**Countertop sushi rice sheet machine**

**Who and why**
- For restaurant chains and central kitchens that make rolls all day. Staff spread rice on nori by hand, slowly and unevenly.
- The chain runs the machines itself, and its own technicians repair them.

**What it must do**
- Turn cooked rice into a flat sheet on nori 185 mm wide and up to 208 mm long, cut to length.
- Sheets 6 to 12 mm thick, set from the panel, and up to 0.4 kg.
- 600 sheets an hour.
- Take 5 kg of rice at a filling and keep it warm. Heated surfaces stay at or below 70 °C.

**Where it stands**
- Closed: at most 400 mm wide, 480 mm deep and 650 mm high.
- Open for filling: fits under a shelf 1,000 mm above the counter.
- Open and with everything run out: fits on a counter 750 mm deep.
- At most 40 kg, so that two people can lift it.
- Earthed 120 V socket, 115 W in normal use.
- Wet, starchy surroundings. Staff lean on whatever sticks out, with up to 50 N.

**Cleaning and repair**
- Everything that stores, shapes or cuts rice comes off by hand, without tools, every evening.
- A technician can change the control board or a motor on site with ordinary hand tools.

**Safety**
- Opening the machine stops it, and there is an emergency stop.
- Safety distances to ISO 13857.

**Making it**
- 1,000 machines a year.
- The maker is a sheet-metal and machine shop with some plastics work. Tooling that pays back only over tens of thousands of parts is out.

# The design

**What the kitchen's numbers mean**

- 600 sheets an hour is 6 s a sheet, including the hands that take it away.
- I assume 50 kPa to form rice. Over a roller nip 200 mm wide and about 30 mm long that is 300 N.
- A hand leans on the run-out end with 50 N.
- Rice sticks and sets, so the evening strip-down shapes the layout as much as the forming does.

**Getting from a lump to a sheet**

1. **Rollers, not a press.** A plate over the whole nori needs 185 × 208 mm × 0.05 MPa = 1,900 N. Rollers need 300 N. Two coarse-ribbed rollers form a slab, and two finer ones below set its thickness.

2. **Rice falls through the machine.** A hopper 292 mm deep with a 208 mm sheet behind it would take 500 mm, and the limit is 480. Stacked, the body is 403 mm deep and 589 mm high. From the top come hopper, two stirrers, guide, rollers, knife and tray.

3. **The tray moves, the rollers stay.** The lower rollers turn at 60 rpm on a mean radius of 24 mm, so rice leaves at 151 mm/s and the tray keeps pace. A rack and pinion drives it. A screw of 2 mm lead would need 9,000 rpm for the 300 mm/s return.

**Changing thickness without losing the drive**

4. **The rear rollers slide 11 mm as a pair.** The lower gap, crest to crest, runs from 4.0 to 13.9 mm. The knife's counter block clears the lower rear roller by 0.7 mm and strips rice from it. It must keep that distance, so rollers, block and knife share one cassette.

5. **The driving pinion sits under the upper rear roller.** Teeth of module 1.5 overlap by 3 mm. Driven from the side, a 5.5 mm shift would part them. From below, the centre distance grows only from 37.5 to 38.0 mm.

6. **A Tr8 × 2 screw holds the gap.** Its lead angle is atan(2 / (π × 7)) = 5.2°, below the usual friction angle, so it needs no brake. The cassette's back is 3.04 mm thick, eight times as stiff as the 1.52 mm sheet used elsewhere.

**Cutting**

7. **A crank pulls a 45° guillotine.** Crank radius 10 mm gives a 20 mm pull and 27 mm at the blade, which passes the block's edge by 2.9 mm. The edge is a blunt 0.6 mm land, enough to shear rice.

**Keeping grease and rice apart**

8. **The main gear trains stand behind the left wall.** That column is 48 mm wide, the right one 19 mm. Hardened C45 gears run there in grease. Shafts enter the 280 mm food bay through lip seals. Inside, stainless and acetal gears run dry.

9. **Food parts leave upwards or forwards.** Thumb screws, snaps and sprung axles hold them. The cassette moves 12 mm right, off its keyholes, and comes out. Its half width of 115.7 mm plus 12 stays inside the 140 mm half bay.

10. **The stirrer gears press the hopper base down.** At peak the front mesh gives 6.2 N m / 20 mm = 310 N. About 0.7 of that reaches a peg in the left wall. A rod across the bay and the sloping panel carry the rest of the base, so it needs no clamp.

11. **Lips hold the tray.** Run out, its centre lies 394 mm from the rear wall, past the deck's front edge at 382. Without rail lips over its runners it would tip.

**Need against drive**

| Axis | Estimated need | Available |
|---|---|---|
| Four rollers, at the lower front one | 5 N m | 6.5 × 20/24 = 5.4, about 4.9 after losses |
| Stirrers, at the front one | 4 N m | 6 × 20/24 = 5.0, about 4.4 after losses |
| Gap | 300 N | 2π × 0.6 N m / 2 mm = 1,885 N; a quarter of it, 470 N, after friction |
| Knife | 50 N | 1.1 N m / 10 mm = 110 N; 78 N along the 45° slots |
| Tray, 2.5 kg loaded | 7.5 N to accelerate at 3 m/s² + 6 N friction | 0.7 N m / 25.5 mm = 27 N |

On this estimate the rollers fall 0.1 N m short, so they are tested first. 5 N m takes 2.4 A × 5 / 4.9 = 2.45 A, within the motor's current limit of 2.9 A.

**Materials and processes at 1,000 a year**

- **Chassis, brackets and tray:** 304 sheet, laser-cut and folded on standard brake tools. The front panel is painted DC01. The two foot bars are flat 304, 36 × 4.76 mm: half of 43 kg, rice included, on one left foot, 210 N × 55 mm, bends them with 85 MPa; 304 yields at about 210. Bends need relief slots, and joints use pressed nuts with 3.8 mm holes for M3, which absorb folding error.
- **Hopper, base, comb, guide and stirrers:** moulded PP. Rice-tight curved walls can't be folded, and walls carry draft.
- **Covers and lid:** moulded ABS, about 3 mm thick.
- **Rollers:** acetal bar, turned, broached and fluted.
- **Rods, shafts and stubs:** 303 bar. The plain rods keep their stock diameter.
- **Gears:** turned and hobbed. Only the greased steel ones are hardened.
- **Bought:** motors, bearings, seals, polymer bushes, sensors, 24 V 150 W supply and a foil heater with a 60 °C thermostat.

**Wiring**

- Most leads leave the base through grommets and climb the left column.
- The lead of the sheet sensor, which rides on the tray, rolls in a loop on the deck. A leg of the rack angle keeps it off the rack.
- Stop button, lid switch, cover switch and hatch switch feed two relays in series, which cut all motors.
- Heater and lamps lie outside that chain, so no motor's plug fits their sockets.

**Order of assembly**

1. Base pan with foot bars, feet, supply, board hatch and tray drive.
2. Left wall with its gear plates, then deck, tray and shelf.
3. Gap drive, bulkhead, roller and stirrer motors, heated panel and rods.
4. Carriage from behind, shaft cartridges, then cassette, guide and front rollers.
5. Right wall, remaining cartridges and gears.
6. Rear panel, lid, front panel, side covers, hopper parts and front cover.

**Service**

- Evening: hopper, comb, base with stirrers, front rollers, guide, hubs and cassette, in that order. The tray is wiped in place, and a hatch opens the rear of its bay.
- The main board comes out through the floor on a hatch with four screws, once the machine lies on its side.
- Gears lie behind the left cover. The rear panel's screws lie under both side covers, so work behind it means removing both.

**Check against the brief**

- **Nori:** length met; 210 mm between stops. Rice leaves the base about 158 mm wide and enters a 200 mm channel, so its width on 185 mm nori is to be tested. If it fills the channel, 7.5 mm overhangs each side, and the cheeks must move in and the rollers get shorter.
- **6 to 12 mm thick:** met by the gap at both ends, and set with panel keys. I estimate that 300 N opens it by about 1 mm; to be tested.
- **0.4 kg sheet:** met; included in the tray's 2.5 kg.
- **600 an hour:** to be tested. Laying 1.4 s, cutting 0.6 s, run-out 0.2 s and return 0.9 s leave 2.9 s for hands. Filling comes on top: 5 kg makes 12 sheets of 0.4 kg, and the open lid stops the machine. That time has to be worked out, and the buyer asked which sheet weight the rate is for.
- **5 kg of rice:** met; about 7.3 litres × 0.8 kg/l = 5.8 kg.
- **Warm rice, 70 °C limit:** both to be tested. The thermostat feels only the spot where it sits, and one that opens at 70 °C would leave nothing for hotter spots. It opens at 60 °C; the test has to show that 10 K covers those spots and that the rice stays warm.
- **Closed size:** met; 347 wide over the covers and 390 over the feet, 430 deep over the cable gland, 590 high, screw heads included. That leaves 50 mm of depth for the outlet tunnel.
- **Shelf:** met; 898 mm with the lid open.
- **Counter:** met; 556 mm forward and 92 mm back make 648 mm.
- **40 kg:** not shown yet. 32 kg is specified, but adding up the parts gives nearer 37, without the outlet tunnel. Add it in, and weigh the first machine.
- **120 V, 115 W:** voltage met. Rollers and stirrers at full load take (2.4 + 1.9 A) × 24 V = 103 W, the whole motor rail 5 A × 24 V = 120 W. That misses 115 W while rice is laid, 1.4 s in 6. The mean is to be measured, and the buyer asked whether it counts. If the peak counts instead, rollers and stirrers must turn more slowly.
- **50 N lean:** on the run-out tray, met for tipping: 50 N × 0.22 m = 11 N m, against about 314 N × 0.13 m = 41 N m. On the open lid, to be tested: the push is 50 N × 0.9 m = 45 N m. Feet under the base pan would hold about 314 N × 0.16 m = 50 N m backwards, but at most 314 N × 0.12 m = 38 N m sideways. So two bars under the pan carry the feet beyond it. The rear feet stand 5 mm behind the rear wall, for 314 N × 0.21 m = 66 N m, and left and right feet stand 350 mm apart, centred under the weight, for 314 N × 0.175 m = 55 N m. With the food parts out the machine is about 5.7 kg lighter. Sideways that leaves 258 N × 0.17 m = 44 N m about the middle of a foot, and 258 N × 0.19 m = 49 N m about its outer edge. Both pushes are to be tested, also in that state. As 44 N m is less than the push, the open lid must end lower or the base get heavier, unless weighing shows enough over 32 kg. The hinge's stop takes 50 N × 324 mm / 13.6 mm = 1,190 N; its plates and welds have to be calculated.
- **Tool-free washing:** met; everything from hopper to cassette comes off by hand, and the tray only carries the sheet.
- **Wet surroundings:** to be tested; lip seals, filled seams and a drain keep water from gears and boards.
- **Repair on site:** met for the control board. Motors are to be tested: all go in before the right wall, the knife's from behind, and the others may need that wall off again. Each one's way out must be settled before release.
- **1,000 a year, tooling:** not costed; the moulds are the largest item, and their payback at 1,000 a year has to be worked out.
- **Stop on opening:** met for lid, front cover and rear hatch. The hatch comes off by hand too, so a magnet on its tab holds a third switch of the relay chain closed. No axis has a brake, so the run-down is to be measured.
- **Emergency stop:** met; a latching button opens the relay chain.
- **ISO 13857:** missed. The sheet's outlet is open and a finger can reach the blade. The blunt edge and a current limit that draws the blade back reduce the harm but don't replace a guard. The front cover needs a tunnel over the outlet that keeps fingers from the blade; its length has to be worked out and may cost closed depth and tray travel. With the tray in, a whole hand fits under it, so a switch must keep the knife's motor off until the tray is out. Short sheets are cut with the tray less far out, so where that switch may close has to be worked out.

**Trade-offs I accept**

- The roller pairs have a fixed speed ratio. The upper ribs slip when the nip is full, and stirrer speed sets the density.
- Upper roller gear and cassette idler run acetal on acetal, and will wear first; their life is to be tested.
- Plugs serving like loads can still be swapped; a first-run check shows it. One swap stays open: on the stirrers' socket the knife loses its own current limit, so it needs another kind of plug.

**Open points**

- The model that follows doesn't yet have the outlet tunnel or the knife's tray switch.
- Both hold up its release, and so do the motors' ways out.

design.py (build123d, millimetres) builds the pieces and their assembly, and ends with product, the parts list, where each made piece names the folder of its shop programs. Part 1 of 5:

FILE: design.py
"""X = 0 is the middle of the food bay, y = 0 the rear wall, z = 0 the counter. Pairs of numbers are (y, z).
Pieces that follow the side profile share this origin; round pieces lie along their own z."""

import functools
import math
from collections import namedtuple

from build123d import *


# ---------------------------------------------------------------- stock and shop sizes
THIN, SHEET, FRAME_T, PLATE = 1.21, 1.52, 1.9, 2.66
DRAFT = 1
LEAN = math.tan(math.radians(DRAFT))
CLEAR = {2: 2.4, 3: 3.4, 4: 4.5, 5: 5.5}
PITCH = {2: 0.4, 3: 0.5, 4: 0.7, 5: 0.8, 6: 1, 16: 1.5}
CLINCH = {3: (4.2, 6.3, 1.5), 4: (5.4, 7.9, 2), 5: (6.4, 8.7, 2)}  # self-clinching nuts: hole, body, height
PRESS, ROOMY_M3 = 0.03, 3.8  # the roomy hole takes up what folded pieces stray
LEFT, RIGHT = -1, 1
SIDES = (LEFT, RIGHT)
X, Y, Z = Vector(1, 0, 0), Vector(0, 1, 0), Vector(0, 0, 1)

# ---------------------------------------------------------------- body
BAY = 140
WALL = BAY + FRAME_T
BASE_Z, DECK_Z, SHELF_Z, TOP_Z = 21, 89, 143, 589
BASE_FRONT, FRONT = -383, -403
DECK_RIM = (137.4, 97)  # half width and top
CHIN, KNEE, SHOULDER, BROW = (FRONT, 121), (FRONT, 198), (-323, 537), (-271, TOP_Z)
PROFILE = [(0, BASE_Z, 7), (0, TOP_Z, 12), (*BROW, 10), (*SHOULDER, 10), (*KNEE, 30), (*CHIN, 8), (BASE_FRONT, DECK_Z, 5), (BASE_FRONT, BASE_Z, 7)]
COVER_WALL, COVER_EDGE = 3, 4
COVER_OUT, COVER_TOP = {LEFT: 188, RIGHT: 159}, {LEFT: 175, RIGHT: 156}
COVER_CREASE, COVER_SEAM = 440, 33  # the seam crosses the left cover's face, so far under the shoulder
RELIEF, RELIEF_R, RELIEF_FLOOR_R, RELIEF_DEPTH = (-194, 282), 112, 74, 6
COVER_SCREW_X, COVER_TAB = {LEFT: 149, RIGHT: 147.5}, {LEFT: 15, RIGHT: 12}
# Cover screws: the edge of PROFILE and the distance along it
COVER_SCREWS = {LEFT: [(0, 130), (0, 460), (1, 48), (1, 144), (1, 240), (7, 20), (7, 190), (7, 360)],
                RIGHT: [(1, 48), (1, 240), (3, 20), (3, 166), (3, 311), (4, 28), (7, 20), (7, 190), (7, 360)]}
FLANGE, REAR_FLANGE = 16, 14
# The feet are centred under the weight, which lies about 20 left of the bay's middle. Each bar: y of its feet, and of its screws in the base pan
FOOT_XS, FOOT_BARS = (-195, 155), {"Rear foot bar": (5, -45), "Front foot bar": (-333, -333)}
FOOT_BAR_W, FOOT_BAR_T, FOOT_BAR_SCREW_X, FOOT_PAD = 36, 4.76, 120, (104, -55)
PANEL_SCREW_XS, PANEL_SCREW_ZS = (-128, 0, 128), (31, 80)
REAR_TOP = 572
HATCH_W, HATCH_ZS, HATCH_SCREW_X = 250, (93, 139), 116
REAR_PEG_X, REAR_PEG_ZS = 100, (180, 405)
SHELF_FRONT, SHELF_BAY_XS, SHELF_BAY_Y, SHELF_TABS = -308, (-118, 129), -266, [(-308, -299), (-31, -21)]
BULKHEAD_Y, BULKHEAD_TOP, BULKHEAD_LIP = -190, 242, -211
# The slope panel's three middle legs lie 0.1 under the floor of the hopper base, with the heater under them
SLOPE = [(-213, 242.9), (-177.6, 305.2), (-113.8, 362.4), (-67.9, 362.4), (-25, 431.8), (-25, 449), (-2, 449)]
HEATER_W, HEATER_T, HEATER_RUN, THERMOSTAT_AT = 160, 3, (14, 62), (40, 50)
RAIL_YS, RAIL_TOP, RAIL_LIP = (-381, -20), 121.5, 8.5
LEDGE_YS, LEDGE_Z, LEDGE_W, LEDGE_DROP, LEDGE_LIP = (-224, -28), 446, 37, 13, 8
ROD_D, THICK_ROD_D = 7.938, 9.525
MIDDLE_ROD, REAR_ROD, HINGE = (-259, 371), (-18, 562), (-10.5, 574)
PEG, PEG_L, BASE_PEG_Y, BASE_PEG_L = (-304, 531), 44, -231, 54
COVER_PINS, COVER_PIN_L = [(-296, 470), (-359, 231)], 6

# ---------------------------------------------------------------- lid and front cover
LID_OPEN, LID_HALF, LID_WALL = 110, 139.5, 3
LID_REAR, LID_NOSE, SKIRT_Z = -10, (-330.5, 505), 570
LINER_YS, LINER_WINDOW = (-247, -13.5), (216, 168, 10)
LINER_STRIP = (256, 10)
LINER_WINDOW_Y, LINER_SCREW_YS, LINER_SCREW_Z = -133, (-225, -160, -95, -30), 577
HINGE_T, HINGE_ARM, HINGE_LUG, LUG_NOTCH = 3.04, 48, 15.5, (129.5, 559.5)
WINDOW_OPENING, WINDOW_PLATE, WINDOW_T, WINDOW_FRAME_T = (234, 47, 9), (254, 65, 4), 2, 3.04
WINDOW_SCREWS = [(x, way * v) for x, v in ((-122, 25), (0, 28), (122, 25)) for way in (-1, 1)]
PICKUP_T, LEGEND_T = 1.5, 0.8
COVER_LENGTH, COVER_LIP, COVER_DROP = 313, [(FRONT, 182), (-360, 141)], 7

# ---------------------------------------------------------------- hopper and stirrers
HOPPER_WALL, HOPPER_TOP, HOPPER_HALF = 3, 569, 139
GUSSET_XS = (-110, -102, 102, 110)
# Room of the hopper: height, half width, front, rear, corner radius
HOPPER_ROWS = [(442, 67, -254, -39, 9), (455, 67.5, -254.5, -38.5, 9.5), (502, 108, -277, -32, 14), (580, 124, -314, -24, 18)]
TUB_WALL, TUB_HALF, TUB_FRONT, TUB_TOP, TUB_STEP = 3, 84, -261.5, 452, (-233, 431)
TUB_FLOOR = [(-198, 315), (-168, 318, 30), (-115, 365.5, 8), (-69.6, 365.5, 53), (-31, 428, 10), (-30.4, 460)]
TUB_OUTLET = [(-253.2, 358), (-198.4, 304)]
TUB_FLANGE_HALF, TUB_RIB_XS = 102, (-60, -20, 20, 60)
TUB_BOSS, TUB_BORE, TUB_LUG_YS = 86.2, 27, [(-168, -121), (-78, -30)]
COMB_HALF, COMB_FRONT, COMB_TOP, COMB_TOOTH_XS = 94, -268.5, 443, (-45, -15, 15, 45)
COMB_WALL, COMB_TAB_YS, COMB_TAB_END, COMB_LUG_YS, COMB_CATCH = 2.5, (-252, -240), 421, (-249, -243), 0.8
REAR_STIRRER, FRONT_STIRRER = (-100, 419), (-189, 368)
STIRRER_HALF, CORE_HALF, CORE_AF, STIRRER_HUB_D = 69, 78, 12.7, 23.9
STIRRER_END, STIRRER_KNOB = 95, (5, 30, 20, 4)  # thread, length, head and its height
PRONG_R, PRONG_PITCH, PRONG_STARTS = 51.5, 33, (-38, -61, -61, -38)
PADDLE_R, FINGER_XS = 47, (-60, -30, 0, 30, 60)

# ---------------------------------------------------------------- rollers and guide
UPPER_FRONT, LOWER_FRONT, UPPER_REAR, LOWER_REAR = (-306, 245), (-306, 195), (-228, 214), (-254, 170)
ROLLER_HALF, GAP_TRAVEL = 99, 5.5
COARSE_RIBS, FINE_RIBS = (12, 24.6, 23.4), (24, 24.4, 23.6)  # count, crest and trough radius
HUB_D, HUB_XS, NECK_D = 30, (-139.3, -110.5), 15.8
RETAINER_XS, RETAINER_PIN_X, CROSS_PIN_L, RETAINER_TRAVEL = (111, 139), 114.5, 35, 6
AXLE_XS, AXLE_AF, AXLE_SHOULDER, AXLE_TRAVEL = (-117.2, 124), 15.875, 97.5, 7
LIFT_OUT = {UPPER_FRONT: 180, LOWER_FRONT: 145}  # the ways on which the front rollers leave the guide
SPRING_SEAT, SPRING_D, SPRING_WIRE, SPRING_FREE = 118.5, 10, 0.7, 26
JOURNAL_D, SHAFT_AF, ROLLER_FLOAT, ROLLER_BUSH_DS = 12, 12.7, 0.6, (14, 15.875)  # the float leaves warm acetal room to grow
CUP_D, CUP_DEPTH = 16, 6
GUIDE_HALF, GUIDE_RUN, GUIDE_T, GUIDE_SCREW = 133, (-2, 50), 10, (121, 36)
CHEEK_X, CHEEK_T, CHEEK_WEB = 100, 8, 2.5
FLAP_FOOT, FLAP_TILT, FLAP_HALF, FLAP_L, FLAP_WALL = (-320, 279), 61, 112.5, 70, 2.5
FLAP_BACK, FLAP_RIB_X, FLAP_HOOK = [(0, -16), (46, -16), (FLAP_L, -7)], 49.5, (18, 30)
FLAP_SLOT_FOOT = 8
FLAP_BARB, FLAP_PLAY = 1.4, 0.25

# ---------------------------------------------------------------- cassette and knife
CASSETTE_X, CASSETTE_BACK = 113, -200.5
CASSETTE_SHIFT, BACK_ZS, BACK_FLANGE, BACK_TABS = 12, (166, 229), (173, 199), [(166, 170), (212, 222)]
BACK_T, BACK_BEND_R, BACK_FLANGE_L = 3.04, 4, 17  # the back carries the rollers' thrust to the guide rods
KNIFE, KNIFE_PINS, KNIFE_HALF, KNIFE_BAR = (-355, 187), 22, 103.5, (31.75, 9.525)
BLADE_HALF, BLADE_RUN, BLADE_SCREW_XS = 99.5, (0, 43), (-84, -42, 0, 42, 84)
TIE_ROD = (-364, 179.5)
CROSS_BAR, CROSS_BAR_H, LINK_X = (-224, 155), 12.7, 104
SHOE_D, SHOE_X, DOWEL_X = 9, 107, 95
ANVIL = [(-298.5, 140), (-279, 140), (-279, 168), (-280, 168), (-302.3, 145.2), (-303, 144.5)]
ANVIL_SCREWS, BACK_SCREWS = [(-285, 149), (-284, 158)], [(-209, 179), (-209, 191)]
CRANK_Y, CRANK_R, KNIFE_MOTOR_Z, CRANK_ZS = -45, 10, 238, (163, 232)
BLOCK_Z, BLOCK_T, BLOCK_W, BLOCK_HALF, BLOCK_SCREW_X = 174, 9.525, 76.2, 40, 32
YOKE_YS, YOKE_ZS, YOKE_HALF, PULL_ROD_END, YOKE_SCREW_Y = (-92, -38.5), (143.3, 162), 27, -72, -82
ROD_X, ROD_ZS, GAP_BRACKET_Y, CARRIAGE_Y, LEAD_Z, LEAD = 65, (172, 200), -120, -100, 195, 2
CARRIAGE_HALF, CARRIAGE_FLANGE, BRACKET_HALF, BRACKET_EAR = 80, (164, 206, 14), 85.66, (165, 201, 22)
HOME_NOTCH_W, HOME_NOTCH_DEPTH = 10, 3  # in the edge of the carriage's right flange, before the gap's sensor
BRACKET_FEET, BRACKET_SCREW_XS, BRACKET_TAB = (30, 62), (38, 54), (68, 78)
STAY_HALF, STAY_ZS, STAY_SCREW = 24, (228.5, 240), (15, 235)  # the tops of the stay and of its tab
BUSH_D, ROD_NECK_D, ROD_SPIGOT_D, ROD_HEAD, TAB_PLAY = 12, 6, 8, 2.5, 0.08

# ---------------------------------------------------------------- tray
TRAY_FRONT, TRAY_L, TRAY_HALF, TRAY_ZS, TRAY_RANGE = -356, 297, 129, (91, 121), (-53, 187)
RUNNER_W, RUNNER_H, RUNNER_SCREWS, RUNNER_CHAMFER = 9, 30.5, (25, 110), 1.2
RUNNER_PLATE, RUNNER_PLATE_AT, RUNNER_PLATE_PITCH, RUNNER_PLATE_T, RUNNER_RECESS = (20, 93, 3.5), 233.5, 38.5, 3.42, 3.5
STOP_X, STOP_SIZE, THUMB_X, THUMB_Z, STOP_SCREW_X = 38.5, (52, 13, 14.5), 40, 108, 18
NORI_L, REAR_STOP_SCREW = 210, (113, -232)
TRAY_PINION, RACK_XS, RACK_TOP, RACK_SCREWS, RACK_SCREW_Z = (-288, 68), (-28, -16), 110, (30, 148, 266), 104
TRAY_MOTOR_X, TRAY_MOTOR_DROP = -3, 8
TRAY_PLUG, TRAY_PLUG_SIZE, LEAD_GUARD = (-235, RACK_SCREW_Z), (26, 10, 8), (-43, 90.5)

# ---------------------------------------------------------------- gearing
MODULE, STIRRER_MODULE, BACKLASH = 1.5, 2, 0.15
Z_UPPER, Z_LOWER, Z_BAY, Z_STIRRER, Z_TRAY = 32, 20, 18, 20, 34
Z_MOTOR, Z_CENTRE, Z_IDLER = 24, 44, 52
GEAR_X, GEAR_W, STEEL_HEX, PLASTIC_HEX = -174, 10, 8, 10
HOUSING_END, SPIGOT_D, HOUSING_PCD, IDLER_PCD, MOUNT_T = -163, 31, 38, 24, 3.7
BEARING_XS, NOSE, GEAR_PLATE_T = (-163, -150.5), 38, 4.76  # the stirrers' housings reach into the bay by NOSE
GEAR_WELL, KEY_W, KEY_TOP = (13, 3.5), 3, 6.2  # DIN 6885 key 3 x 3
CASSETTE_GEAR_X, BAY_PINION_X, STIRRER_GEAR_XS = -116, -138, (-101.5, -87.5)
LOWER_GEAR_W, CASSETTE_IDLER_W = 10.5, 18
# Ball bearings: bore, inner ring, outside, width
BEARINGS = {"6900": (10, 13.8, 22, 6), "6804": (20, 23.8, 32, 7), "626": (6, 10.2, 19, 6)}
FRONT_STUB, REAR_STUB = (-149, 367), (-60, 419)
ROLLER_MOTOR, MOTOR_PCD, MOTOR_PILOT, STIRRER_MOTOR_TILT = (-142, 255), 70, 24.2, 26.5
# Gear plates: outline and studs
GEAR_PLATES = {"Roller plate": ([(-331, 176, 22), (-205, 146, 22), (-205, 222, 8), (-110, 222, 6), (-110, 288, 6), (-174, 288, 6), (-200, 270, 20), (-331, 270, 24)],
                                [(-324, 220), (-266, 170), (-250, 261)]),
               "Stirrer plate": ([(-243, 342.5, 12), (-118, 342.5, 6), (-83, 274, 6), (-28, 302, 6), (-56, 357, 20), (-18, 472, 24.5), (-205, 372, 15), (-219, 435, 10), (-243, 435, 10)],
                                 [(-121, 385), (-88, 404), (-226, 362)])}

# ---------------------------------------------------------------- controls and electrics
PANEL_X, PANEL_W, PANEL_RUN, BEZEL_T, OVERLAY_T, BOARD_DEPTH = -164, 40, (4, 241), 1.2, 0.3, 6
PANEL_WINDOW = (36, 23, 204)
STOP_BUTTON_V, STOP_BUTTON_HOLE, START_KEY = 216, 16.2, (0, 44, 26)
FIELDS = [(60, 87), (93, 170), (174, 192)]
FIELD_W = 34
# Keys: across, along, width, height
KEYS = [(-5, 181, 16, 8), (0, 114.5, 26, 9), (-8.3, 101, 13, 13), (8.3, 101, 13, 13), (-8.3, 80.5, 15, 8), (8.3, 80.5, 11, 11), (-8.3, 66.5, 15, 9), (8.3, 66.5, 15, 9), (*START_KEY[:2], 22, 22)]
DISPLAYS = [(9, 182, 1), (0, 162, 3)]
MODE_LAMPS = [(-11, 151 - 5.4 * k) for k in range(6)]
STATUS_LAMPS = [(-8.3, 73.2), (8.3, 73.2)]
PANEL_POSTS = [(-13.5, 28), (13.5, 28), (0, 90), (-13.5, 198), (13.5, 198)]
ROCKER, ROCKER_CUTOUT = (-165, 50), (22, 30)
LAMPS, RICE_SENSOR = [(-74, 577), (-389, 156)], (-223, 320)
# A reed closes on the field along it, so each magnet stands MAGNET_LEAD off its switch's middle. The cover's are along its face and out of it
LID_SWITCH, COVER_SWITCH_ON_FACE, COVER_MAGNET_W, MAGNET, MAGNET_LEAD = (-190, 562), (95, -36), -22, (12, 6), 10
GROMMETS, GROMMET_HOLE = [(-60, 55), (-200, 55), (-345, 55), (-40, 192)], 28
BOARD_AT, BOARD_SIZE, STANDOFF_L, BOARD_T = (-68, -162), (110, 160), 10, 1.6
BOARD_HATCH, BOARD_OPENING, BOARD_HATCH_SCREWS = (130, 192, 4), (116, 166, 2), (40, 180)
BOARD_HOLES = [(x, y) for x in (-50, 50) for y in (-75, 0, 75)]
SUPPLY_AT, FILTER_AT, TERMINAL_AT, EARTH_AT = (72, -170), (5, -38), (70, -55), (115, -70)
GLAND_AT, PROTECTOR_AT = (70, 45), (-50, 55)
TRAY_SENSOR_AT, GAP_SENSOR_AT, KNIFE_SENSOR_AT, TRAY_LEAD_AT = (-82, -30), (-106.3, 183), (22, 155), (-90, -288)
SENSOR_PITCH, SENSOR_EYE = 14, 6.2
HATCH_SWITCH, HATCH_TAB = (10, 80), (16, 84)  # the tab's width and lower edge; it holds the magnet just over the switch's screws


# ================================================================ plane geometry
def at(point, x=0):
    return Vector(x, point[0], point[1])


def toward(a, b):
    """The direction from a to b, in degrees."""
    return math.degrees(math.atan2(b[1] - a[1], b[0] - a[0]))


def step(point, angle, along, across=0):
    """The point that lies so far along that direction, and so far to the left of it."""
    c, s = math.cos(math.radians(angle)), math.sin(math.radians(angle))
    return point[0] + along * c - across * s, point[1] + along * s + across * c


def apex(a, from_a, b, from_b, side):
    """The point at these distances from a and b, left (1) or right (-1) of the line a to b."""
    apart = math.dist(a, b)
    along = (from_a**2 - from_b**2 + apart**2) / (2 * apart)
    return step(a, toward(a, b), along, side * math.sqrt(from_a**2 - along**2))


def ring(diameter, count, start=0):
    return [step((0, 0), start + 360 * k / count, diameter / 2) for k in range(count)]


def turn_at(a, b, c):
    return (toward(b, c) - toward(a, b) + 180) % 360 - 180


def beside(points, distance, closed=False):
    """The line through (a, b) or (a, b, corner radius), moved to its left."""
    moved = []
    for k, p in enumerate(points):
        before, after = points[k - 1], points[(k + 1) % len(points)]
        if not closed and k in (0, len(points) - 1):
            moved.append(step(p, toward(before, p) if k else toward(p, after), 0, distance))
            continue
        turn = turn_at(before, p, after)
        corner = step(p, toward(before, p) + turn / 2, 0, distance / math.cos(math.radians(turn / 2)))
        moved.append((*corner, p[2] - distance * math.copysign(1, turn)) if len(p) > 2 else corner)
    return moved


def inset(points, distance):
    """An anticlockwise outline, moved inward."""
    return beside(points, distance, closed=True)


def outline(points):
    """The face inside the corners (a, b) or (a, b, radius)."""
    corners = []
    for k, p in enumerate(points):
        before, after = points[k - 1], points[(k + 1) % len(points)]
        if len(p) > 2 and p[2] > 0:
            way, turn = toward(before, p), turn_at(before, p, after)
            back = p[2] * math.tan(math.radians(abs(turn) / 2))
            bulge = math.copysign(p[2] / math.cos(math.radians(turn / 2)) - p[2], turn)
            corners.append([step(p, way, -back), step(p, way + turn / 2, 0, bulge), step(p, way + turn, back)])
        else:
            corners.append([p[:2]])
    edges = []
    for corner, following in zip(corners, corners[1:] + corners[:1]):
        if len(corner) == 3:
            edges.append(Edge.make_three_point_arc(*corner))
        if math.dist(corner[-1], following[0]) > 1e-6:
            edges.append(Edge.make_line(corner[-1], following[0]))
    return Face(Wire(edges))


def oblong(a0, a1, b0, b1, radius=0):
    return [(*p, radius) if radius else p for p in ((a0, b0), (a1, b0), (a1, b1), (a0, b1))]


def centred(width, height, radius=0, middle=(0, 0)):
    return oblong(middle[0] - width / 2, middle[0] + width / 2, middle[1] - height / 2, middle[1] + height / 2, radius)


def disc(diameter, middle=(0, 0)):
    return Face(Wire.make_circle(diameter / 2, Plane(origin=middle)))


def hexagon(across_flats):
    return ring(across_flats / math.cos(math.radians(30)), 6)


def bent(points, thickness, radius=None):
    """The section of a sheet that is folded along these corners; the metal lies to their left."""
    radius = radius or thickness
    turns = [turn_at(*points[k - 1:k + 2]) for k in range(1, len(points) - 1)]
    near = [points[0], *((*p, radius + thickness * (t > 0)) for p, t in zip(points[1:], turns)), points[-1]]
    return outline(near + beside(near, thickness)[::-1])


def gear_face(teeth, module):
    """Involute teeth, 20 degrees, with a tooth on +x."""
    pitch = module * teeth / 2
    base, tip, root = pitch * math.cos(math.radians(20)), pitch + module, pitch - 1.25 * module
    involute = lambda r: math.tan(math.acos(base / r)) - math.acos(base / r)
    half = lambda r: math.degrees((math.pi * module / 2 - BACKLASH) / (2 * pitch) + involute(pitch) - involute(max(r, base)))
    low, edges = max(base, root), []
    radii = (low, (low + tip) / 2, tip)
    for k in range(teeth):
        spot = lambda r, angle: step((0, 0), 360 * k / teeth + angle, r)
        for way in (-1, 1):
            edges.append(Edge.make_three_point_arc(*(spot(r, way * half(r)) for r in radii)))
            if root < low:
                edges.append(Edge.make_line(spot(root, way * half(root)), spot(low, way * half(low))))
        edges.append(Edge.make_three_point_arc(spot(tip, -half(tip)), spot(tip, 0), spot(tip, half(tip))))
        edges.append(Edge.make_three_point_arc(spot(root, half(root)), spot(root, 180 / teeth), spot(root, 360 / teeth - half(root))))
    return Face(Wire(edges))


def chamfered(points):
    """A turned profile (radius, z); a third number breaks that corner by so much."""
    broken = []
    for k, p in enumerate(points):
        neighbours = (points[k - 1], points[(k + 1) % len(points)])
        broken += [step(p, toward(p, n), p[2]) for n in neighbours] if len(p) > 2 else [p]
    return [(round(r, 4), round(z, 4)) for r, z in broken]


# ================================================================ features, for use inside BuildPart
def prism(face, low, high, plane=Plane.XY, mode=Mode.ADD):
    """Extrudes a face, or the outline of a list of corners, between two heights over the plane."""
    face = outline(face) if isinstance(face, list) else face
    extrude(plane.offset(low) * face, high - low, dir=plane.z_dir, mode=mode)


def tapered(corners, wide, narrow, plane=Plane.XY, mode=Mode.ADD, lean=LEAN):
    """A drafted extrusion that has these corners at the height wide and shrinks toward the height narrow."""
    sections = [plane.offset(wide) * outline(corners), plane.offset(narrow) * outline(inset(corners, abs(narrow - wide) * lean))]
    loft(sections, ruled=True, mode=mode)


def block(xs, ys, zs, mode=Mode.ADD):
    prism(oblong(*sorted(xs), *sorted(ys)), *sorted(zs), mode=mode)


def turned(profile, mode=Mode.ADD, plane=Plane.XY):
    revolve(plane * (Plane.XZ * outline(profile)), Axis(plane.origin, plane.z_dir), mode=mode)


Hole = namedtuple("Hole", "at along d depth kind", defaults=("cut",))  # kind: cut, drill, ream, tap or sink
SINK_D = 6.8


def bore(holes):
    """Round holes, each from its mouth along its direction."""
    tools = []
    for h in holes:
        mouth = Plane(Vector(h.at) - Vector(h.along) * 0.2, z_dir=h.along)
        tools.append(Solid.make_cylinder(h.d / 2, h.depth + 0.2, mouth))
        if h.kind == "sink":
            tools.append(Solid.make_cone(SINK_D / 2 + 0.2, 0.5, SINK_D / 2 - 0.3, mouth))
    add(tools, mode=Mode.SUBTRACT)


def flange(corner, inward, outward, width, length, thickness, relief=(2, 2), radius=None):
    """Folds a flange from the middle of an outside corner; inward lies in the sheet, outward in the flange."""
    across = inward.cross(outward).normalized()
    plane, angle = Plane(corner, x_dir=inward, z_dir=across), inward.get_angle(outward)
    root = ((radius or thickness) + thickness) / math.tan(math.radians(angle / 2)) + thickness
    prism(oblong(-2, root, -0.5, thickness + 0.5), -width / 2 - relief[0], width / 2 + relief[1], plane, Mode.SUBTRACT)
    prism(bent([step((0, 0), angle, length), (0, 0), (root, 0)], thickness, radius), -width / 2, width / 2, plane)


def fold(a, b, inward, outward, length, thickness, relief=(2, 2), radius=None):
    """A flange along the outside corner from a to b; relief is the slot at each of these ends."""
    a, b = Vector(a), Vector(b)
    flipped = inward.cross(outward).dot(b - a) < 0
    flange((a + b) / 2, inward, outward, (b - a).length, length, thickness, relief[::-1] if flipped else relief, radius)


def along_x(point, x=0, spin=0):
    """Where a round piece lies: its z along +x, turned by spin."""
    return Location(Plane(at(point, x), x_dir=at(step((0, 0), spin, 1)), z_dir=X))


def facing(point, out, x_dir=None):
    return Location(Plane(point, x_dir=x_dir, z_dir=out))


def edge_plane(side, edge, distance, x, depth=0):
    """The drafted rim of a side cover, at that place on an edge of PROFILE: z points out, x away from the bay."""
    way = toward(PROFILE[edge], PROFILE[(edge + 1) % len(PROFILE)])
    out = at(step((0, 0), way, 0, -1))
    origin = at(step(PROFILE[edge], way, distance, depth + (x - BAY) * LEAN), side * x)
    return Plane(origin, x_dir=X * side - out * LEAN, z_dir=out + X * side * LEAN)


def skirt_plane(side, y, z, depth=0):
    """The drafted side of the lid: z points out, x up."""
    return Plane((side * (LID_HALF - depth - (z - LID_NOSE[1]) * LEAN), y, z), x_dir=Z - X * side * LEAN, z_dir=X * side + Z * LEAN)


def slope_plane(leg, along=0):
    """The food side of a leg of the slope panel: y runs up the slope."""
    way = toward(SLOPE[leg], SLOPE[leg + 1])
    return Plane(at(step(SLOPE[leg], way, along)), x_dir=X, z_dir=at(step((0, 0), way, 0, 1)))


def side_plane(origin, way):
    """A plane across the machine: y runs along that direction, z to the left of it."""
    return Plane(at(origin), x_dir=X, z_dir=at(step((0, 0), way, 0, 1)))


FACE_SLOPE = toward(KNEE, SHOULDER)
COVER_SWITCH = step(KNEE, FACE_SLOPE, *COVER_SWITCH_ON_FACE)
RIM = edge_plane(LEFT, 3, math.dist(SHOULDER, KNEE), -PANEL_X)
PANEL = Plane(RIM.origin, x_dir=-RIM.x_dir, z_dir=RIM.z_dir)
ROCKER_PLANE = edge_plane(LEFT, 6, DECK_Z - ROCKER[1], -ROCKER[0])
WINDOW = side_plane(step(SHOULDER, 45, math.dist(SHOULDER, BROW) / 2), 45)
FLAP = side_plane(FLAP_FOOT, FLAP_TILT)
GUIDE = slope_plane(0)
KNIFE_PLANE = side_plane(KNIFE, -45)
OPEN = Pos(at(HINGE)) * Rot(-LID_OPEN, 0, 0) * Pos(-at(HINGE))
PEG_TOP, BASE_PEG = PEG[1] + ROD_D / 2, (BASE_PEG_Y, TUB_STEP[1] - TUB_WALL - THICK_ROD_D / 2)
TRAY_REAR = TRAY_FRONT + TRAY_L
BOARD_Z, GEAR_PLATE_X = BASE_Z - SHEET + STANDOFF_L, -WALL - GEAR_PLATE_T
CASSETTE_OUT = CASSETTE_X + PLATE
LOWER_PIN = step(KNIFE, -45, KNIFE_PINS)
LINK_L = math.dist(CROSS_BAR, LOWER_PIN)
DRAWN_BAR = (CROSS_BAR[0] + 2 * CRANK_R, CROSS_BAR[1])
KNIFE_STROKE = next(s / 100 for s in range(4000) if math.dist(step(LOWER_PIN, -45, s / 100), DRAWN_BAR) <= LINK_L)


# ================================================================ gear trains
def centres(teeth_a, teeth_b):
    return MODULE * (teeth_a + teeth_b) / 2


def meshed(centre_a, teeth_a, spin_a, centre_b, teeth_b, near=0):
    """The spin, near the one given, at which gear b meshes with gear a."""
    way, tooth = toward(centre_a, centre_b), 360 / teeth_b
    spin = way + 180 + tooth / 2 - (spin_a - way) * teeth_a / teeth_b
    return spin + round((near - spin) / tooth) * tooth


CENTRE_IDLER = apex(LOWER_FRONT, centres(Z_LOWER, Z_CENTRE), UPPER_FRONT, centres(Z_UPPER, Z_CENTRE), -1)
BAY_STUB = apex(CENTRE_IDLER, centres(Z_CENTRE, Z_BAY), UPPER_REAR, centres(Z_BAY, Z_UPPER), -1)
ROLLER_IDLER = apex(CENTRE_IDLER, centres(Z_CENTRE, Z_IDLER), ROLLER_MOTOR, centres(Z_IDLER, Z_MOTOR), 1)
CASSETTE_IDLER = apex(LOWER_REAR, centres(Z_LOWER, Z_BAY), UPPER_REAR, centres(Z_BAY, Z_UPPER), 1)
STIRRER_IDLER = apex(FRONT_STUB, centres(Z_LOWER, Z_IDLER), REAR_STUB, centres(Z_UPPER, Z_IDLER), -1)
STIRRER_MOTOR = step(STIRRER_IDLER, STIRRER_MOTOR_TILT, 0, -centres(Z_IDLER, Z_MOTOR))
AXIS = {"lower front roller": LOWER_FRONT, "upper front roller": UPPER_FRONT, "centre idler": CENTRE_IDLER, "bay stub": BAY_STUB,
        "roller idler": ROLLER_IDLER, "roller motor": ROLLER_MOTOR, "upper rear roller": UPPER_REAR, "cassette idler": CASSETTE_IDLER,
        "lower rear roller": LOWER_REAR, "rear stirrer": REAR_STIRRER, "rear stub": REAR_STUB, "stirrer idler": STIRRER_IDLER,
        "front stub": FRONT_STUB, "front stirrer": FRONT_STIRRER, "stirrer motor": STIRRER_MOTOR}
# Each mesh: the axis that leads, its teeth and gear; the axis that follows, its teeth and gear; about how that one is turned
MESHES = [("lower front roller", Z_LOWER, "Stub gear 20-1", "centre idler", Z_CENTRE, "Centre idler-1", 0),
          ("centre idler", Z_CENTRE, "Centre idler-1", "upper front roller", Z_UPPER, "Stub gear 32-1", 167),
          ("centre idler", Z_CENTRE, "Centre idler-1", "bay stub", Z_BAY, "Stub gear 18-1", 0),
          ("centre idler", Z_CENTRE, "Centre idler-1", "roller idler", Z_IDLER, "Idler-1", 0),
          ("roller idler", Z_IDLER, "Idler-1", "roller motor", Z_MOTOR, "Motor pinion-1", 0),
          ("bay stub", Z_BAY, "Bay pinion-1", "upper rear roller", Z_UPPER, "Upper roller gear-1", 0),
          ("upper rear roller", Z_UPPER, "Upper roller gear-1", "cassette idler", Z_BAY, "Cassette idler-1", 0),
          ("cassette idler", Z_BAY, "Cassette idler-1", "lower rear roller", Z_LOWER, "Lower roller gear-1", 0),
          ("front stirrer", Z_STIRRER, "Stirrer gear-1", "front stub", Z_STIRRER, "Stirrer drive gear-1", 0),
          ("front stub", Z_LOWER, "Stub gear 20-2", "stirrer idler", Z_IDLER, "Idler-2", 0),
          ("stirrer idler", Z_IDLER, "Idler-2", "stirrer motor", Z_MOTOR, "Motor pinion-2", -90),
          ("stirrer idler", Z_IDLER, "Idler-2", "rear stub", Z_UPPER, "Stub gear 32-2", 0),
          ("rear stub", Z_STIRRER, "Stirrer drive gear-2", "rear stirrer", Z_STIRRER, "Stirrer gear-2", 0)]
SPIN = {"lower front roller": 145, "front stirrer": 0}
for lead, lead_teeth, _, follower, follower_teeth, _, about in MESHES:
    SPIN[follower] = meshed(AXIS[lead], lead_teeth, SPIN[lead], AXIS[follower], follower_teeth, about)
ROLLER_STUBS, STIRRER_STUBS = ("lower front roller", "upper front roller", "bay stub"), ("front stub", "rear stub")
STUBS, IDLERS = ROLLER_STUBS + STIRRER_STUBS, ("centre idler", "roller idler", "stirrer idler")
PLATE_OF = {name: "Stirrer plate" if name in STIRRER_STUBS or "stirrer" in name else "Roller plate" for name in (*STUBS, *IDLERS, "roller motor", "stirrer motor")}


def on_axis(name, x=0):
    return along_x(AXIS[name], x, SPIN[name])


# ================================================================ screws and pressed nuts
# Each kind of screw: standard, thread, length
SCREWS = {"Screw M2x6": ("ISO7045", 2, 6), "Screw M3x6": ("ISO7380", 3, 6), "Screw M3x8": ("ISO7380", 3, 8), "Screw M3x10": ("ISO7380", 3, 10),
          "Screw M3x12": ("ISO7380", 3, 12), "Screw M4x8": ("ISO7380", 4, 8), "Screw M4x10": ("ISO7380", 4, 10), "Screw M4x12": ("ISO7380", 4, 12),
          "Screw M4x16": ("ISO7380", 4, 16), "Screw M5x16": ("ISO7380", 5, 16), "Screw M5x25": ("ISO7380", 5, 25),
          "Cover screw": ("FLANGED", 3, 8), "Panel screw": ("ISO7380", 4, 8), "Tapping screw": ("TAPPING", 2.2, 6.5),
          "Sunk screw M3x6": ("ISO10642", 3, 6), "Sunk screw M3x8": ("ISO10642", 3, 8), "Sunk screw M3x12": ("ISO10642", 3, 12)}
WASHER_OF, WASHER_SIZES = {4: "Gear washer", 5: "Large washer"}, {"Gear washer": (4.3, 12, 1), "Large washer": (5.3, 15, 1.2)}
Fixing = namedtuple("Fixing", "job screw at out through into hole body name")
Nut = namedtuple("Nut", "sheet size at out body name")
Washer = namedtuple("Washer", "job kind at out body name")
FIXINGS, NUTS, WASHERS = [], [], []


def clinch(sheet, places, out, body="frame", size=4):
    for place in places:
        NUTS.append(Nut(sheet, size, Vector(place), Vector(out), body, f"Clinch nut M{size}-{sum(n.size == size for n in NUTS) + 1}"))


def fix(job, screw, places, out, through=(), into=None, body="frame", grip=None, hole=None):
    """Screws whose heads bear at these places. The pieces in through get clearance holes; the piece into gets a thread or, behind a grip, a clinch nut."""
    size = SCREWS[screw][1]
    for place in places:
        name = f"{screw}-{sum(f.screw == screw for f in FIXINGS) + 1}"
        FIXINGS.append(Fixing(job, screw, Vector(place), Vector(out), through, None if grip else into, hole or CLEAR.get(size, size + 0.4), body, name))
    if grip:
        clinch(into, [Vector(place) - out * grip for place in places], -out, body, size)


def washered(job, screw, places, out, body):
    """A washer on the face at each place, and a screw through it, set with thread locker."""
    kind = WASHER_OF[SCREWS[screw][1]]
    for place in places:
        WASHERS.append(Washer(job, kind, Vector(place), out, body, f"{kind}-{sum(w.kind == kind for w in WASHERS) + 1}"))
        fix(job, screw, [Vector(place) + out * WASHER_SIZES[kind][2]], out, body=body)


def end_screw(job, axis, x, side, screw="Screw M4x10", body=None):
    washered(job, screw, [at(AXIS[axis], x)], X * side, body or axis)


def holes_in(piece, thickness=FRAME_T):
    holes = [Hole(n.at, -n.out, CLINCH[n.size][0], thickness + 0.1, "drill") for n in NUTS if n.sheet == piece]
    for f in FIXINGS:
        standard, size, length = SCREWS[f.screw]
        if piece in f.through:
            holes.append(Hole(f.at, -f.out, f.hole, length, "sink" if standard == "ISO10642" and piece == f.through[0] else "cut"))
        if piece == f.into:
            holes.append(Hole(f.at, -f.out, size, length + 0.5, "tap"))
    return holes


def round_about(centre, points):
    return [(centre[0] + a, centre[1] + b) for a, b in points]


def pair(centre, pitch, way=0):
    return [step(centre, way, k * pitch / 2) for k in (-1, 1)]


FRAME = {LEFT: "Left frame", RIGHT: "Right frame"}
COVER = {LEFT: "Left cover", RIGHT: "Right cover"}
SLOPE_FLANGES = {1: (8, 58), 3: (22, 70)}
SEAMS = {"Base pan": [(y, 31) for y in (-100, -160, -240, -310)], "Deck": [(y, 79) for y in (-100, -160, -240, -310)],
         "Shelf": [(y, 151) for y in (-80, -140, -200, -280)], "Bulkhead": [(BULKHEAD_Y + 10, z) for z in (170, 210)],
         "Slope panel": [on for leg, (a, b) in SLOPE_FLANGES.items() for on in (step(SLOPE[leg], toward(*SLOPE[leg:leg + 2]), s, -10) for s in (a + 8, b - 8))],
         "Rear panel": [(-9, z) for z in (55, 250, 370, 540)]}
PANEL_BACK, PAN_TOP, DECK_UNDER, SHELF_UNDER = BASE_FRONT + THIN, BASE_Z + SHEET, DECK_Z - SHEET, SHELF_Z - SHEET
FEET, FOOT_TOP = [(x, y) for x in FOOT_XS for y, _ in FOOT_BARS.values()], BASE_Z - FOOT_BAR_T
FOOT_SEAT, PIVOT_T, PIVOT_STUDS = 5, 4.76, pair((UPPER_FRONT[0], (UPPER_FRONT[1] + LOWER_FRONT[1]) / 2), 18, 90)
HOUSING_HOLES, IDLER_HOLES, MOTOR_HOLES = ring(HOUSING_PCD, 3, 90), ring(IDLER_PCD, 3, 90), ring(MOTOR_PCD, 4, 45)
SUPPLY_HOLES, FILTER_HOLES, TERMINAL_HOLES = centred(66, 120), pair((0, 0), 36), pair((0, 0), 24)
TRAY_MOTOR = (TRAY_PINION[0], TRAY_PINION[1] - TRAY_MOTOR_DROP)
TRAY_MOTOR_HOLES, GAP_MOTOR_HOLES, LEAD_NUT_HOLES = centred(31, 31), centred(47.14, 47.14), pair((0, 0), 28)  # NEMA 17 and NEMA 23 faces
RUNNER_Z, RUNNER_PLATE_TOP, RUNNER_PLATE_SCREWS = DECK_Z + RUNNER_H / 2, RUNNER_W - RUNNER_RECESS + RUNNER_PLATE_T, (-RUNNER_PLATE_PITCH, 0, RUNNER_PLATE_PITCH)
STOP_Y, STOP_Z, STOP_SCREW_Z, SHEET_LEAD_AT = TRAY_FRONT - SHEET, TRAY_ZS[1] + SHEET, 130, (-47, -349.5)
STOP_BACK = STOP_Y + STOP_SIZE[1]
BAR_D = THICK_ROD_D
BOARD_UNDER = -BOARD_DEPTH - BOARD_T
STUDS = [*((LEFT, p) for _, places in GEAR_PLATES.values() for p in places), *((RIGHT, p) for p in PIVOT_STUDS)]
BAY_PINION_XS, SLEEVE_END = (HUB_XS[0], BAY_PINION_X + GEAR_W), -CASSETTE_OUT - CASSETTE_IDLER_W - 0.5
# The faces that end screws bear on
ROLLER_GEAR_SEATS = {"upper rear roller": BAY_PINION_X + GEAR_WELL[1], "lower rear roller": CASSETTE_GEAR_X - LOWER_GEAR_W + GEAR_WELL[1]}
PINION_SEATS = {"bay stub": BAY_PINION_XS[1] - GEAR_WELL[1], **dict.fromkeys(STIRRER_STUBS, STIRRER_GEAR_XS[1] - GEAR_WELL[1])}

for side in SIDES:
    for sheet, places in SEAMS.items():
        fix(f"{sheet} {side}", "Screw M3x6", [at(p, side * WALL) for p in places], X * side, [FRAME[side]], sheet, grip=FRAME_T + SHEET, hole=ROOMY_M3)
    fix(f"rods {side}", "Screw M4x10", [at(p, side * WALL) for p in (MIDDLE_ROD, REAR_ROD, PEG)], X * side, [FRAME[side]])
    fix("hinge rod", "Screw M4x10", [at(HINGE, side * WALL)], X * side, [FRAME[side]])
    for edge, distance in COVER_SCREWS[side]:
        seat = edge_plane(side, edge, distance, COVER_SCREW_X[side])
        fix(COVER[side], "Cover screw", [seat.origin], seat.z_dir, [COVER[side]], FRAME[side], grip=COVER_WALL + FRAME_T, hole=ROOMY_M3)
    for y in LINER_SCREW_YS:
        seat = skirt_plane(side, y, LINER_SCREW_Z)
        if y < HINGE[0] - HINGE_ARM:
            fix("liner", "Sunk screw M3x6", [seat.origin], seat.z_dir, ["Lid shell"], "Lid liner", "lid", LID_WALL + SHEET)
        else:
            fix("liner", "Sunk screw M3x8", [seat.origin], seat.z_dir, ["Lid shell", "Lid liner"], "Hinge plate", "lid")
    fix(f"cassette back {side}", "Screw M3x8", [at(p, side * CASSETTE_OUT) for p in BACK_SCREWS], X * side, into="Cassette back", body="carriage", grip=PLATE + BACK_T)
    fix(f"counter block {side}", "Screw M3x8", [at(p, side * CASSETTE_OUT) for p in ANVIL_SCREWS], X * side, body="carriage")
    fix(f"tie rod {side}", "Screw M4x10", [at(TIE_ROD, side * CASSETTE_OUT)], X * side, body="carriage")
    fix("runners", "Sunk screw M3x12", [(side * (TRAY_HALF + RUNNER_W), TRAY_FRONT + s, RUNNER_Z) for s in RUNNER_SCREWS], X * side, into="Tray pan", body="tray", grip=RUNNER_W + SHEET)
    fix("runners", "Sunk screw M3x12", [(side * (TRAY_HALF + RUNNER_PLATE_TOP), TRAY_FRONT + RUNNER_PLATE_AT + s, RUNNER_Z) for s in RUNNER_PLATE_SCREWS], X * side,
        into="Tray pan", body="tray", grip=RUNNER_PLATE_TOP + SHEET)
    fix("stop blocks", "Tapping screw", [(x, STOP_BACK + SHEET, STOP_SCREW_Z) for x, _ in pair((side * STOP_X, 0), 2 * STOP_SCREW_X)], Y, ["Stop bracket"], body="tray")
    clinch("Tray pan", [(side * THUMB_X, TRAY_FRONT + SHEET, THUMB_Z)], Y, "tray")
    clinch("Tray pan", [(side * REAR_STOP_SCREW[0], REAR_STOP_SCREW[1], TRAY_ZS[1] - SHEET)], -Z, "tray")
    clinch("Rear panel", [(side * HATCH_SCREW_X, -SHEET, sum(HATCH_ZS) / 2)], -Y)
    clinch("Slope panel", [GUIDE.from_local_coords((side * GUIDE_SCREW[0], GUIDE_SCREW[1], -SHEET))], -GUIDE.z_dir)
    washered("guide rods", "Screw M5x16", [(side * ROD_X, CARRIAGE_Y + PLATE, z) for z in ROD_ZS], Y, "carriage")
    fix("bearing block", "Screw M4x12", [(side * BLOCK_SCREW_X, CARRIAGE_Y, BLOCK_Z + BLOCK_T / 2)], -Y, ["Carriage"], body="carriage")
    fix("gap bracket", "Screw M3x6", [(side * x, GAP_BRACKET_Y - 12, SHELF_Z + PLATE) for x in BRACKET_SCREW_XS], Z, ["Gap bracket"], "Shelf", grip=PLATE + SHEET, hole=ROOMY_M3)
    fix("gap stay", "Screw M3x6", [(side * STAY_SCREW[0], BULKHEAD_Y, STAY_SCREW[1])], -Y, ["Bulkhead"], "Gap bracket", grip=SHEET + PLATE, hole=ROOMY_M3)

for sheet, z in zip(("Base pan", "Deck"), PANEL_SCREW_ZS):
    fix("front panel", "Panel screw", [(x, BASE_FRONT, z) for x in PANEL_SCREW_XS], -Y, ["Front panel"], sheet, grip=THIN + SHEET)
for bar, (y, screw_y) in FOOT_BARS.items():
    fix("foot bars", "Screw M4x10", [(side * FOOT_BAR_SCREW_X, screw_y, FOOT_TOP) for side in SIDES], -Z, [bar], "Base pan", grip=FOOT_BAR_T + SHEET)
    fix("feet", "Screw M4x16", [(x, y, FOOT_SEAT) for x in FOOT_XS], -Z, into=bar)
clinch("Rear panel", [(REAR_PEG_X, -SHEET, z) for z in REAR_PEG_ZS], -Y)
fix(f"rods {LEFT}", "Screw M5x16", [at(BASE_PEG, GEAR_PLATE_X)], -X, ["Stirrer plate", "Left frame"])
fix("hatch switch", "Screw M3x6", [(x, 0, z) for x, z in pair(HATCH_SWITCH, SENSOR_PITCH)], Y, ["Rear panel"])
for centre, holes in ((SUPPLY_AT, SUPPLY_HOLES), (FILTER_AT, FILTER_HOLES), (TERMINAL_AT, TERMINAL_HOLES)):
    fix("mains parts", "Screw M3x6", [(*p, BASE_Z) for p in round_about(centre, holes)], -Z, ["Base pan"])
fix("main board", "Screw M3x6", [(*p, BOARD_Z + BOARD_T) for p in round_about(BOARD_AT, BOARD_HOLES)], Z)
fix("board hatch", "Screw M4x8", [(*p, BASE_Z - SHEET) for p in centred(*BOARD_HATCH_SCREWS, 0, BOARD_AT)], -Z, ["Board hatch"], "Base pan", grip=2 * SHEET)
fix("tray bracket", "Screw M3x6", [(*p, BASE_Z) for p in pair((sum(RACK_XS) / 2, TRAY_PINION[0]), 44, 90)], -Z, ["Base pan"], "Tray motor bracket", grip=SHEET + FRAME_T, hole=ROOMY_M3)
fix("tray motor", "Screw M3x6", [at(p, TRAY_MOTOR_X - FRAME_T) for p in round_about(TRAY_MOTOR, TRAY_MOTOR_HOLES)], -X, ["Tray motor bracket"])
fix("rack", "Screw M3x10", [(RACK_XS[1] + SHEET, TRAY_FRONT + s, RACK_SCREW_Z) for s in RACK_SCREWS], X, ["Rack angle"], body="tray")
fix("tray plug", "Screw M3x12", [at(TRAY_PLUG, LEAD_GUARD[0] - TRAY_PLUG_SIZE[2])], -X, into="Rack angle", body="tray", grip=TRAY_PLUG_SIZE[2] + SHEET)
fix("sheet sensor", "Screw M2x6", [(x, STOP_Y + 1.6, STOP_SCREW_Z) for x, _ in pair((-STOP_X, 0), 10)], -Y, body="tray")
fix("gap motor", "Screw M4x8", [(x, GAP_BRACKET_Y + PLATE, z) for x, z in round_about((0, LEAD_Z), GAP_MOTOR_HOLES)], Y, ["Gap bracket"])
fix("lead nut", "Screw M3x6", [(x, CARRIAGE_Y + PLATE, z) for x, z in round_about((0, LEAD_Z), LEAD_NUT_HOLES)], Y, ["Carriage"], body="carriage", hole=ROOMY_M3)
fix("knife motor", "Screw M4x8", [(*p, KNIFE_MOTOR_Z - PLATE) for p in round_about((0, CRANK_Y), MOTOR_HOLES)], -Z, ["Carriage"], body="carriage")

fix("yoke", "Sunk screw M3x12", [(0, YOKE_SCREW_Y, YOKE_ZS[0])], -Z, body="yoke")
fix("blade", "Screw M3x8", [KNIFE_PLANE.from_local_coords((x, KNIFE_PINS / 2, KNIFE_BAR[1] / 2 + THIN)) for x in BLADE_SCREW_XS], KNIFE_PLANE.z_dir, body="knife")
fix("window", "Screw M3x8", [WINDOW.from_local_coords((*p, 0)) for p in WINDOW_SCREWS], WINDOW.z_dir, ["Lid shell"], body="lid")
fix("panel board", "Tapping screw", [PANEL.from_local_coords((*p, BOARD_UNDER)) for p in PANEL_POSTS], -PANEL.z_dir)
for name, centre, tilt in (("roller motor", ROLLER_MOTOR, 0), ("stirrer motor", STIRRER_MOTOR, STIRRER_MOTOR_TILT)):
    fix(name, "Screw M4x12", [at(p, GEAR_PLATE_X) for p in round_about(centre, ring(MOTOR_PCD, 4, 45 + tilt))], -X, [PLATE_OF[name], "Left frame"])
for name in STUBS + IDLERS:
    fix(name, "Screw M3x8", [at(p, GEAR_PLATE_X - MOUNT_T) for p in round_about(AXIS[name], HOUSING_HOLES if name in STUBS else IDLER_HOLES)], -X, into=PLATE_OF[name])
for name in STUBS:
    end_screw("stub gears", name, GEAR_X, LEFT)
for name, seat in PINION_SEATS.items():
    end_screw(f"{name} pinion", name, seat, RIGHT)
for name, seat in ROLLER_GEAR_SEATS.items():
    end_screw("roller gears", name, seat, LEFT)
end_screw("cassette idler", "cassette idler", SLEEVE_END, LEFT, "Screw M5x25", "carriage")
clinch("Cassette side", [at(CASSETTE_IDLER, -CASSETTE_X)], X, "carriage", 5)
fix("wall sensors", "Screw M3x6", [at(p, -BAY) for centre, way in ((LID_SWITCH, 0), (COVER_SWITCH, FACE_SLOPE), (RICE_SENSOR, 0)) for p in pair(centre, SENSOR_PITCH, way)], X, ["Left frame"])
fix("tray sensor", "Screw M3x6", [(*p, DECK_Z) for p in pair(TRAY_SENSOR_AT, SENSOR_PITCH)], Z, ["Deck"])
fix("gap sensor", "Screw M3x8", [at(p, BRACKET_HALF - PLATE) for p in pair(GAP_SENSOR_AT, SENSOR_PITCH, 90)], -X, ["Gap bracket"])
fix("knife sensor", "Screw M3x8", [(x, CARRIAGE_Y + PLATE, z) for x, z in pair(KNIFE_SENSOR_AT, SENSOR_PITCH)], Y, ["Carriage"], body="carriage")


# ================================================================ covers
def relief_outline(radius):
    y, z = RELIEF
    return outline([(y - radius, z - radius, radius), (20, z - radius), (20, z + radius), (y - radius, z + radius, radius)])


@functools.cache
def cover_body(side, depth):
    """A side cover as a solid, so far under its skin. Below the skin it runs past the open rim."""
    out, top, past = COVER_OUT[side] - depth, COVER_TOP[side] - depth, 1 if depth else 0
    taper = math.degrees(math.atan2(out - top, TOP_Z - COVER_CREASE))
    front_view = [(BAY - 9, 0), (out, 0), (out, COVER_CREASE, 200), step((out, COVER_CREASE), 90 + taper, 170), (BAY - 9, 610)]
    with BuildPart() as body:
        tapered(inset(PROFILE, depth - past * LEAN), side * (BAY - past), side * (out + 1), Plane.YZ)
        prism([(side * p[0], *p[1:]) for p in front_view], -10, 420, Plane.XZ, Mode.INTERSECT)
        skin = [f for f in body.faces() if f.normal_at().X * side > 0.9]
        fillet([e for f in skin for e in f.edges() if sum(e in g.edges() for g in skin) == 1], COVER_EDGE - depth)
        flare = (RELIEF_R - RELIEF_FLOOR_R) / RELIEF_DEPTH
        loft([Plane.YZ.offset(side * (out + 0.5)) * relief_outline(RELIEF_R + flare / 2),
              Plane.YZ.offset(side * (out - RELIEF_DEPTH)) * relief_outline(RELIEF_FLOOR_R)], ruled=True, mode=Mode.SUBTRACT)
    return body.part


def cover_openings():
    """For the panel and the rocker, just in front of the left cover; the mould draws them along y."""
    width, low, high = PANEL_WINDOW
    window, rocker = outline(oblong(-width / 2, width / 2, low - 1, high, 1.5)), outline(centred(*ROCKER_CUTOUT))
    return [Pos(0, -1, 0) * (PANEL * window), Pos(0, -1, 0) * (ROCKER_PLANE * rocker)]


def cover_holes(side):
    stop_button = Hole(PANEL.from_local_coords((0, STOP_BUTTON_V, 0)), -PANEL.z_dir, 16.5, COVER_WALL + 0.2, "drill")
    return holes_in(COVER[side]) + [stop_button] * (side == LEFT)


def moulded_cover(side):
    with BuildPart() as cover:
        add(cover_body(side, 0))
        add(cover_body(side, COVER_WALL), mode=Mode.SUBTRACT)
        if side == LEFT:
            for face in cover_openings():
                extrude(face, COVER_WALL + 1.4, dir=Y, mode=Mode.SUBTRACT)
            seam = edge_plane(side, 3, COVER_SEAM, BAY)
            prism([(-0.8, 0.4), (0, -0.4), (0.8, 0.4)], -1, 50, Plane(seam.origin, x_dir=seam.y_dir, z_dir=seam.x_dir), Mode.SUBTRACT)
    return cover.part


def side_cover(side):
    with BuildPart() as cover:
        add(moulded_cover(side))
        bore(cover_holes(side))
    return cover.part


def make_left_cover():
    return side_cover(LEFT)


def make_right_cover():
    return side_cover(RIGHT)


def front_cover_profile():
    """Along the face and out of it, from the top edge down to the inturned lip."""
    face = side_plane(KNEE, FACE_SLOPE)
    chin, lip = (tuple(face.to_local_coords(at(p)))[1:] for p in COVER_LIP)
    return [(COVER_LENGTH + 1.5, -75), (COVER_LENGTH, 0, 4), (0, 0, 20), (*chin, 4), lip]


@functools.cache
def front_cover_body(depth):
    line = beside(front_cover_profile(), depth)
    line[-1] = step(line[-1], toward(line[-2], line[-1]), 6 + depth)
    with BuildPart() as body:
        prism(line + [(line[-1][0], -80 - depth), (line[0][0], -80 - depth)], -BAY - 5, BAY + 5, Plane.YZ)
        half = LID_HALF - depth
        prism([(-half, -80 - depth), (half, -80 - depth), (half - 1.4, -depth, 4 - depth), (1.4 - half, -depth, 4 - depth)], -COVER_LENGTH - 5, 60, Plane.XZ, Mode.INTERSECT)
        grip = (0, COVER_LENGTH + 36)
        loft([Plane.XY.offset(1 - depth) * disc(120 + depth, grip), Plane.XY.offset(-10 - depth) * disc(80 + depth, grip)], ruled=True, mode=Mode.SUBTRACT)
    return body.part


PINS_ON_FACE = [tuple(side_plane(KNEE, FACE_SLOPE).to_local_coords(at(p)))[1:] for p in COVER_PINS]


def front_cover_edge():
    """The free edge of the side walls."""
    (upper, _), (lower, _), lip = *PINS_ON_FACE, front_cover_profile()[-1]
    return [(lip[0] - 20, lip[1]), (lip[0] + 8, lip[1]), (lower - 22, -50), (lower + 14, -50), (lower + 30, -30), (215, -30), (232, -50),
            (upper - 20, -54), (upper + 11, -54), (upper + 19, -50), (COVER_LENGTH + 20, -50)]


def cover_hooks():
    """The cover goes on over its four pins and drops COVER_DROP behind them; the shut lid keeps it down"""
    r = THICK_ROD_D / 2 + 0.25
    return [[(v - COVER_DROP - r - 1, -60), (v - COVER_DROP + r + 1, -60), (v - COVER_DROP + r, w - r, 1), (v + THICK_ROD_D / 2, w - r, 4.5), (v + THICK_ROD_D / 2, w + r, 4.5), (v - COVER_DROP - r, w + r, 4.5)]
            for v, w in PINS_ON_FACE]


def make_front_cover():
    edge = front_cover_edge()
    with BuildPart() as cover:
        add(front_cover_body(0))
        add(front_cover_body(COVER_WALL), mode=Mode.SUBTRACT)
        for corners in (edge + [(edge[-1][0], -100), (edge[0][0], -100)], *cover_hooks()):
            prism(corners, -BAY - 5, BAY + 5, Plane.YZ, Mode.SUBTRACT)
    return cover.part


# ================================================================ lid, drawn shut
@functools.cache
def lid_body(depth):
    low = LID_NOSE[1] - 5 - depth
    line = beside([(20 + depth, TOP_Z), (*BROW, 10), (*SHOULDER, 10), step(SHOULDER, FACE_SLOPE, -50)], depth)
    half = lambda z: abs(skirt_plane(RIGHT, 0, z, depth).origin.X)
    with BuildPart() as body:
        prism([(-half(low), low), (half(low), low), (half(600), 600), (-half(600), 600)], -10 - depth, 350, Plane.XZ)
        prism(line + [(line[0][0], line[-1][1])], -BAY - 5, BAY + 5, Plane.YZ, Mode.INTERSECT)
        cheeks = [f for f in body.faces() if abs(f.normal_at().X) > 0.9]
        fillet([e for f in cheeks for e in f.edges() if e.center().Z > low + 1 and e.center().Y < 0], COVER_EDGE - depth)
    return body.part


def lamp_notch():
    y, z = LAMPS[0]
    return [(y - 13, SKIRT_Z), (y - 12, z + 5, 3), (y + 12, z + 5, 3), (y + 13, SKIRT_Z)]


def lid_edge():
    """The free edge of the skirts, from the nose back; the flat lies on the hopper pegs."""
    return [(-345, LID_NOSE[1]), (-325, LID_NOSE[1]), (PEG[0] - 7, 520), (PEG[0] - 6, PEG_TOP), (PEG[0] + 6, PEG_TOP), (-263, SKIRT_Z),
            *lamp_notch(), (HINGE[0] - 6.5, SKIRT_Z), (HINGE[0] - 6, TOP_Z - LID_WALL), (LID_REAR, TOP_Z - LID_WALL), (LID_REAR - 0.1, TOP_Z + 5)]


def window_opening():
    """The opening as the mould draws it, straight up."""
    width, length, radius = WINDOW_OPENING
    return centred(width, length * math.cos(math.radians(45)) - 2, radius, (0, WINDOW.origin.Y + 1))


def moulded_lid():
    with BuildPart() as shell:
        add(lid_body(0))
        add(lid_body(LID_WALL), mode=Mode.SUBTRACT)
        prism(lid_edge() + [(30, TOP_Z + 5), (30, 480), (-345, 480)], -BAY - 5, BAY + 5, Plane.YZ, Mode.SUBTRACT)
        tapered(inset(window_opening(), -0.4), TOP_Z, PEG_TOP, mode=Mode.SUBTRACT)
    return shell.part


def make_lid_shell():
    with BuildPart() as shell:
        add(moulded_lid())
        bore(holes_in("Lid shell"))
    return shell.part
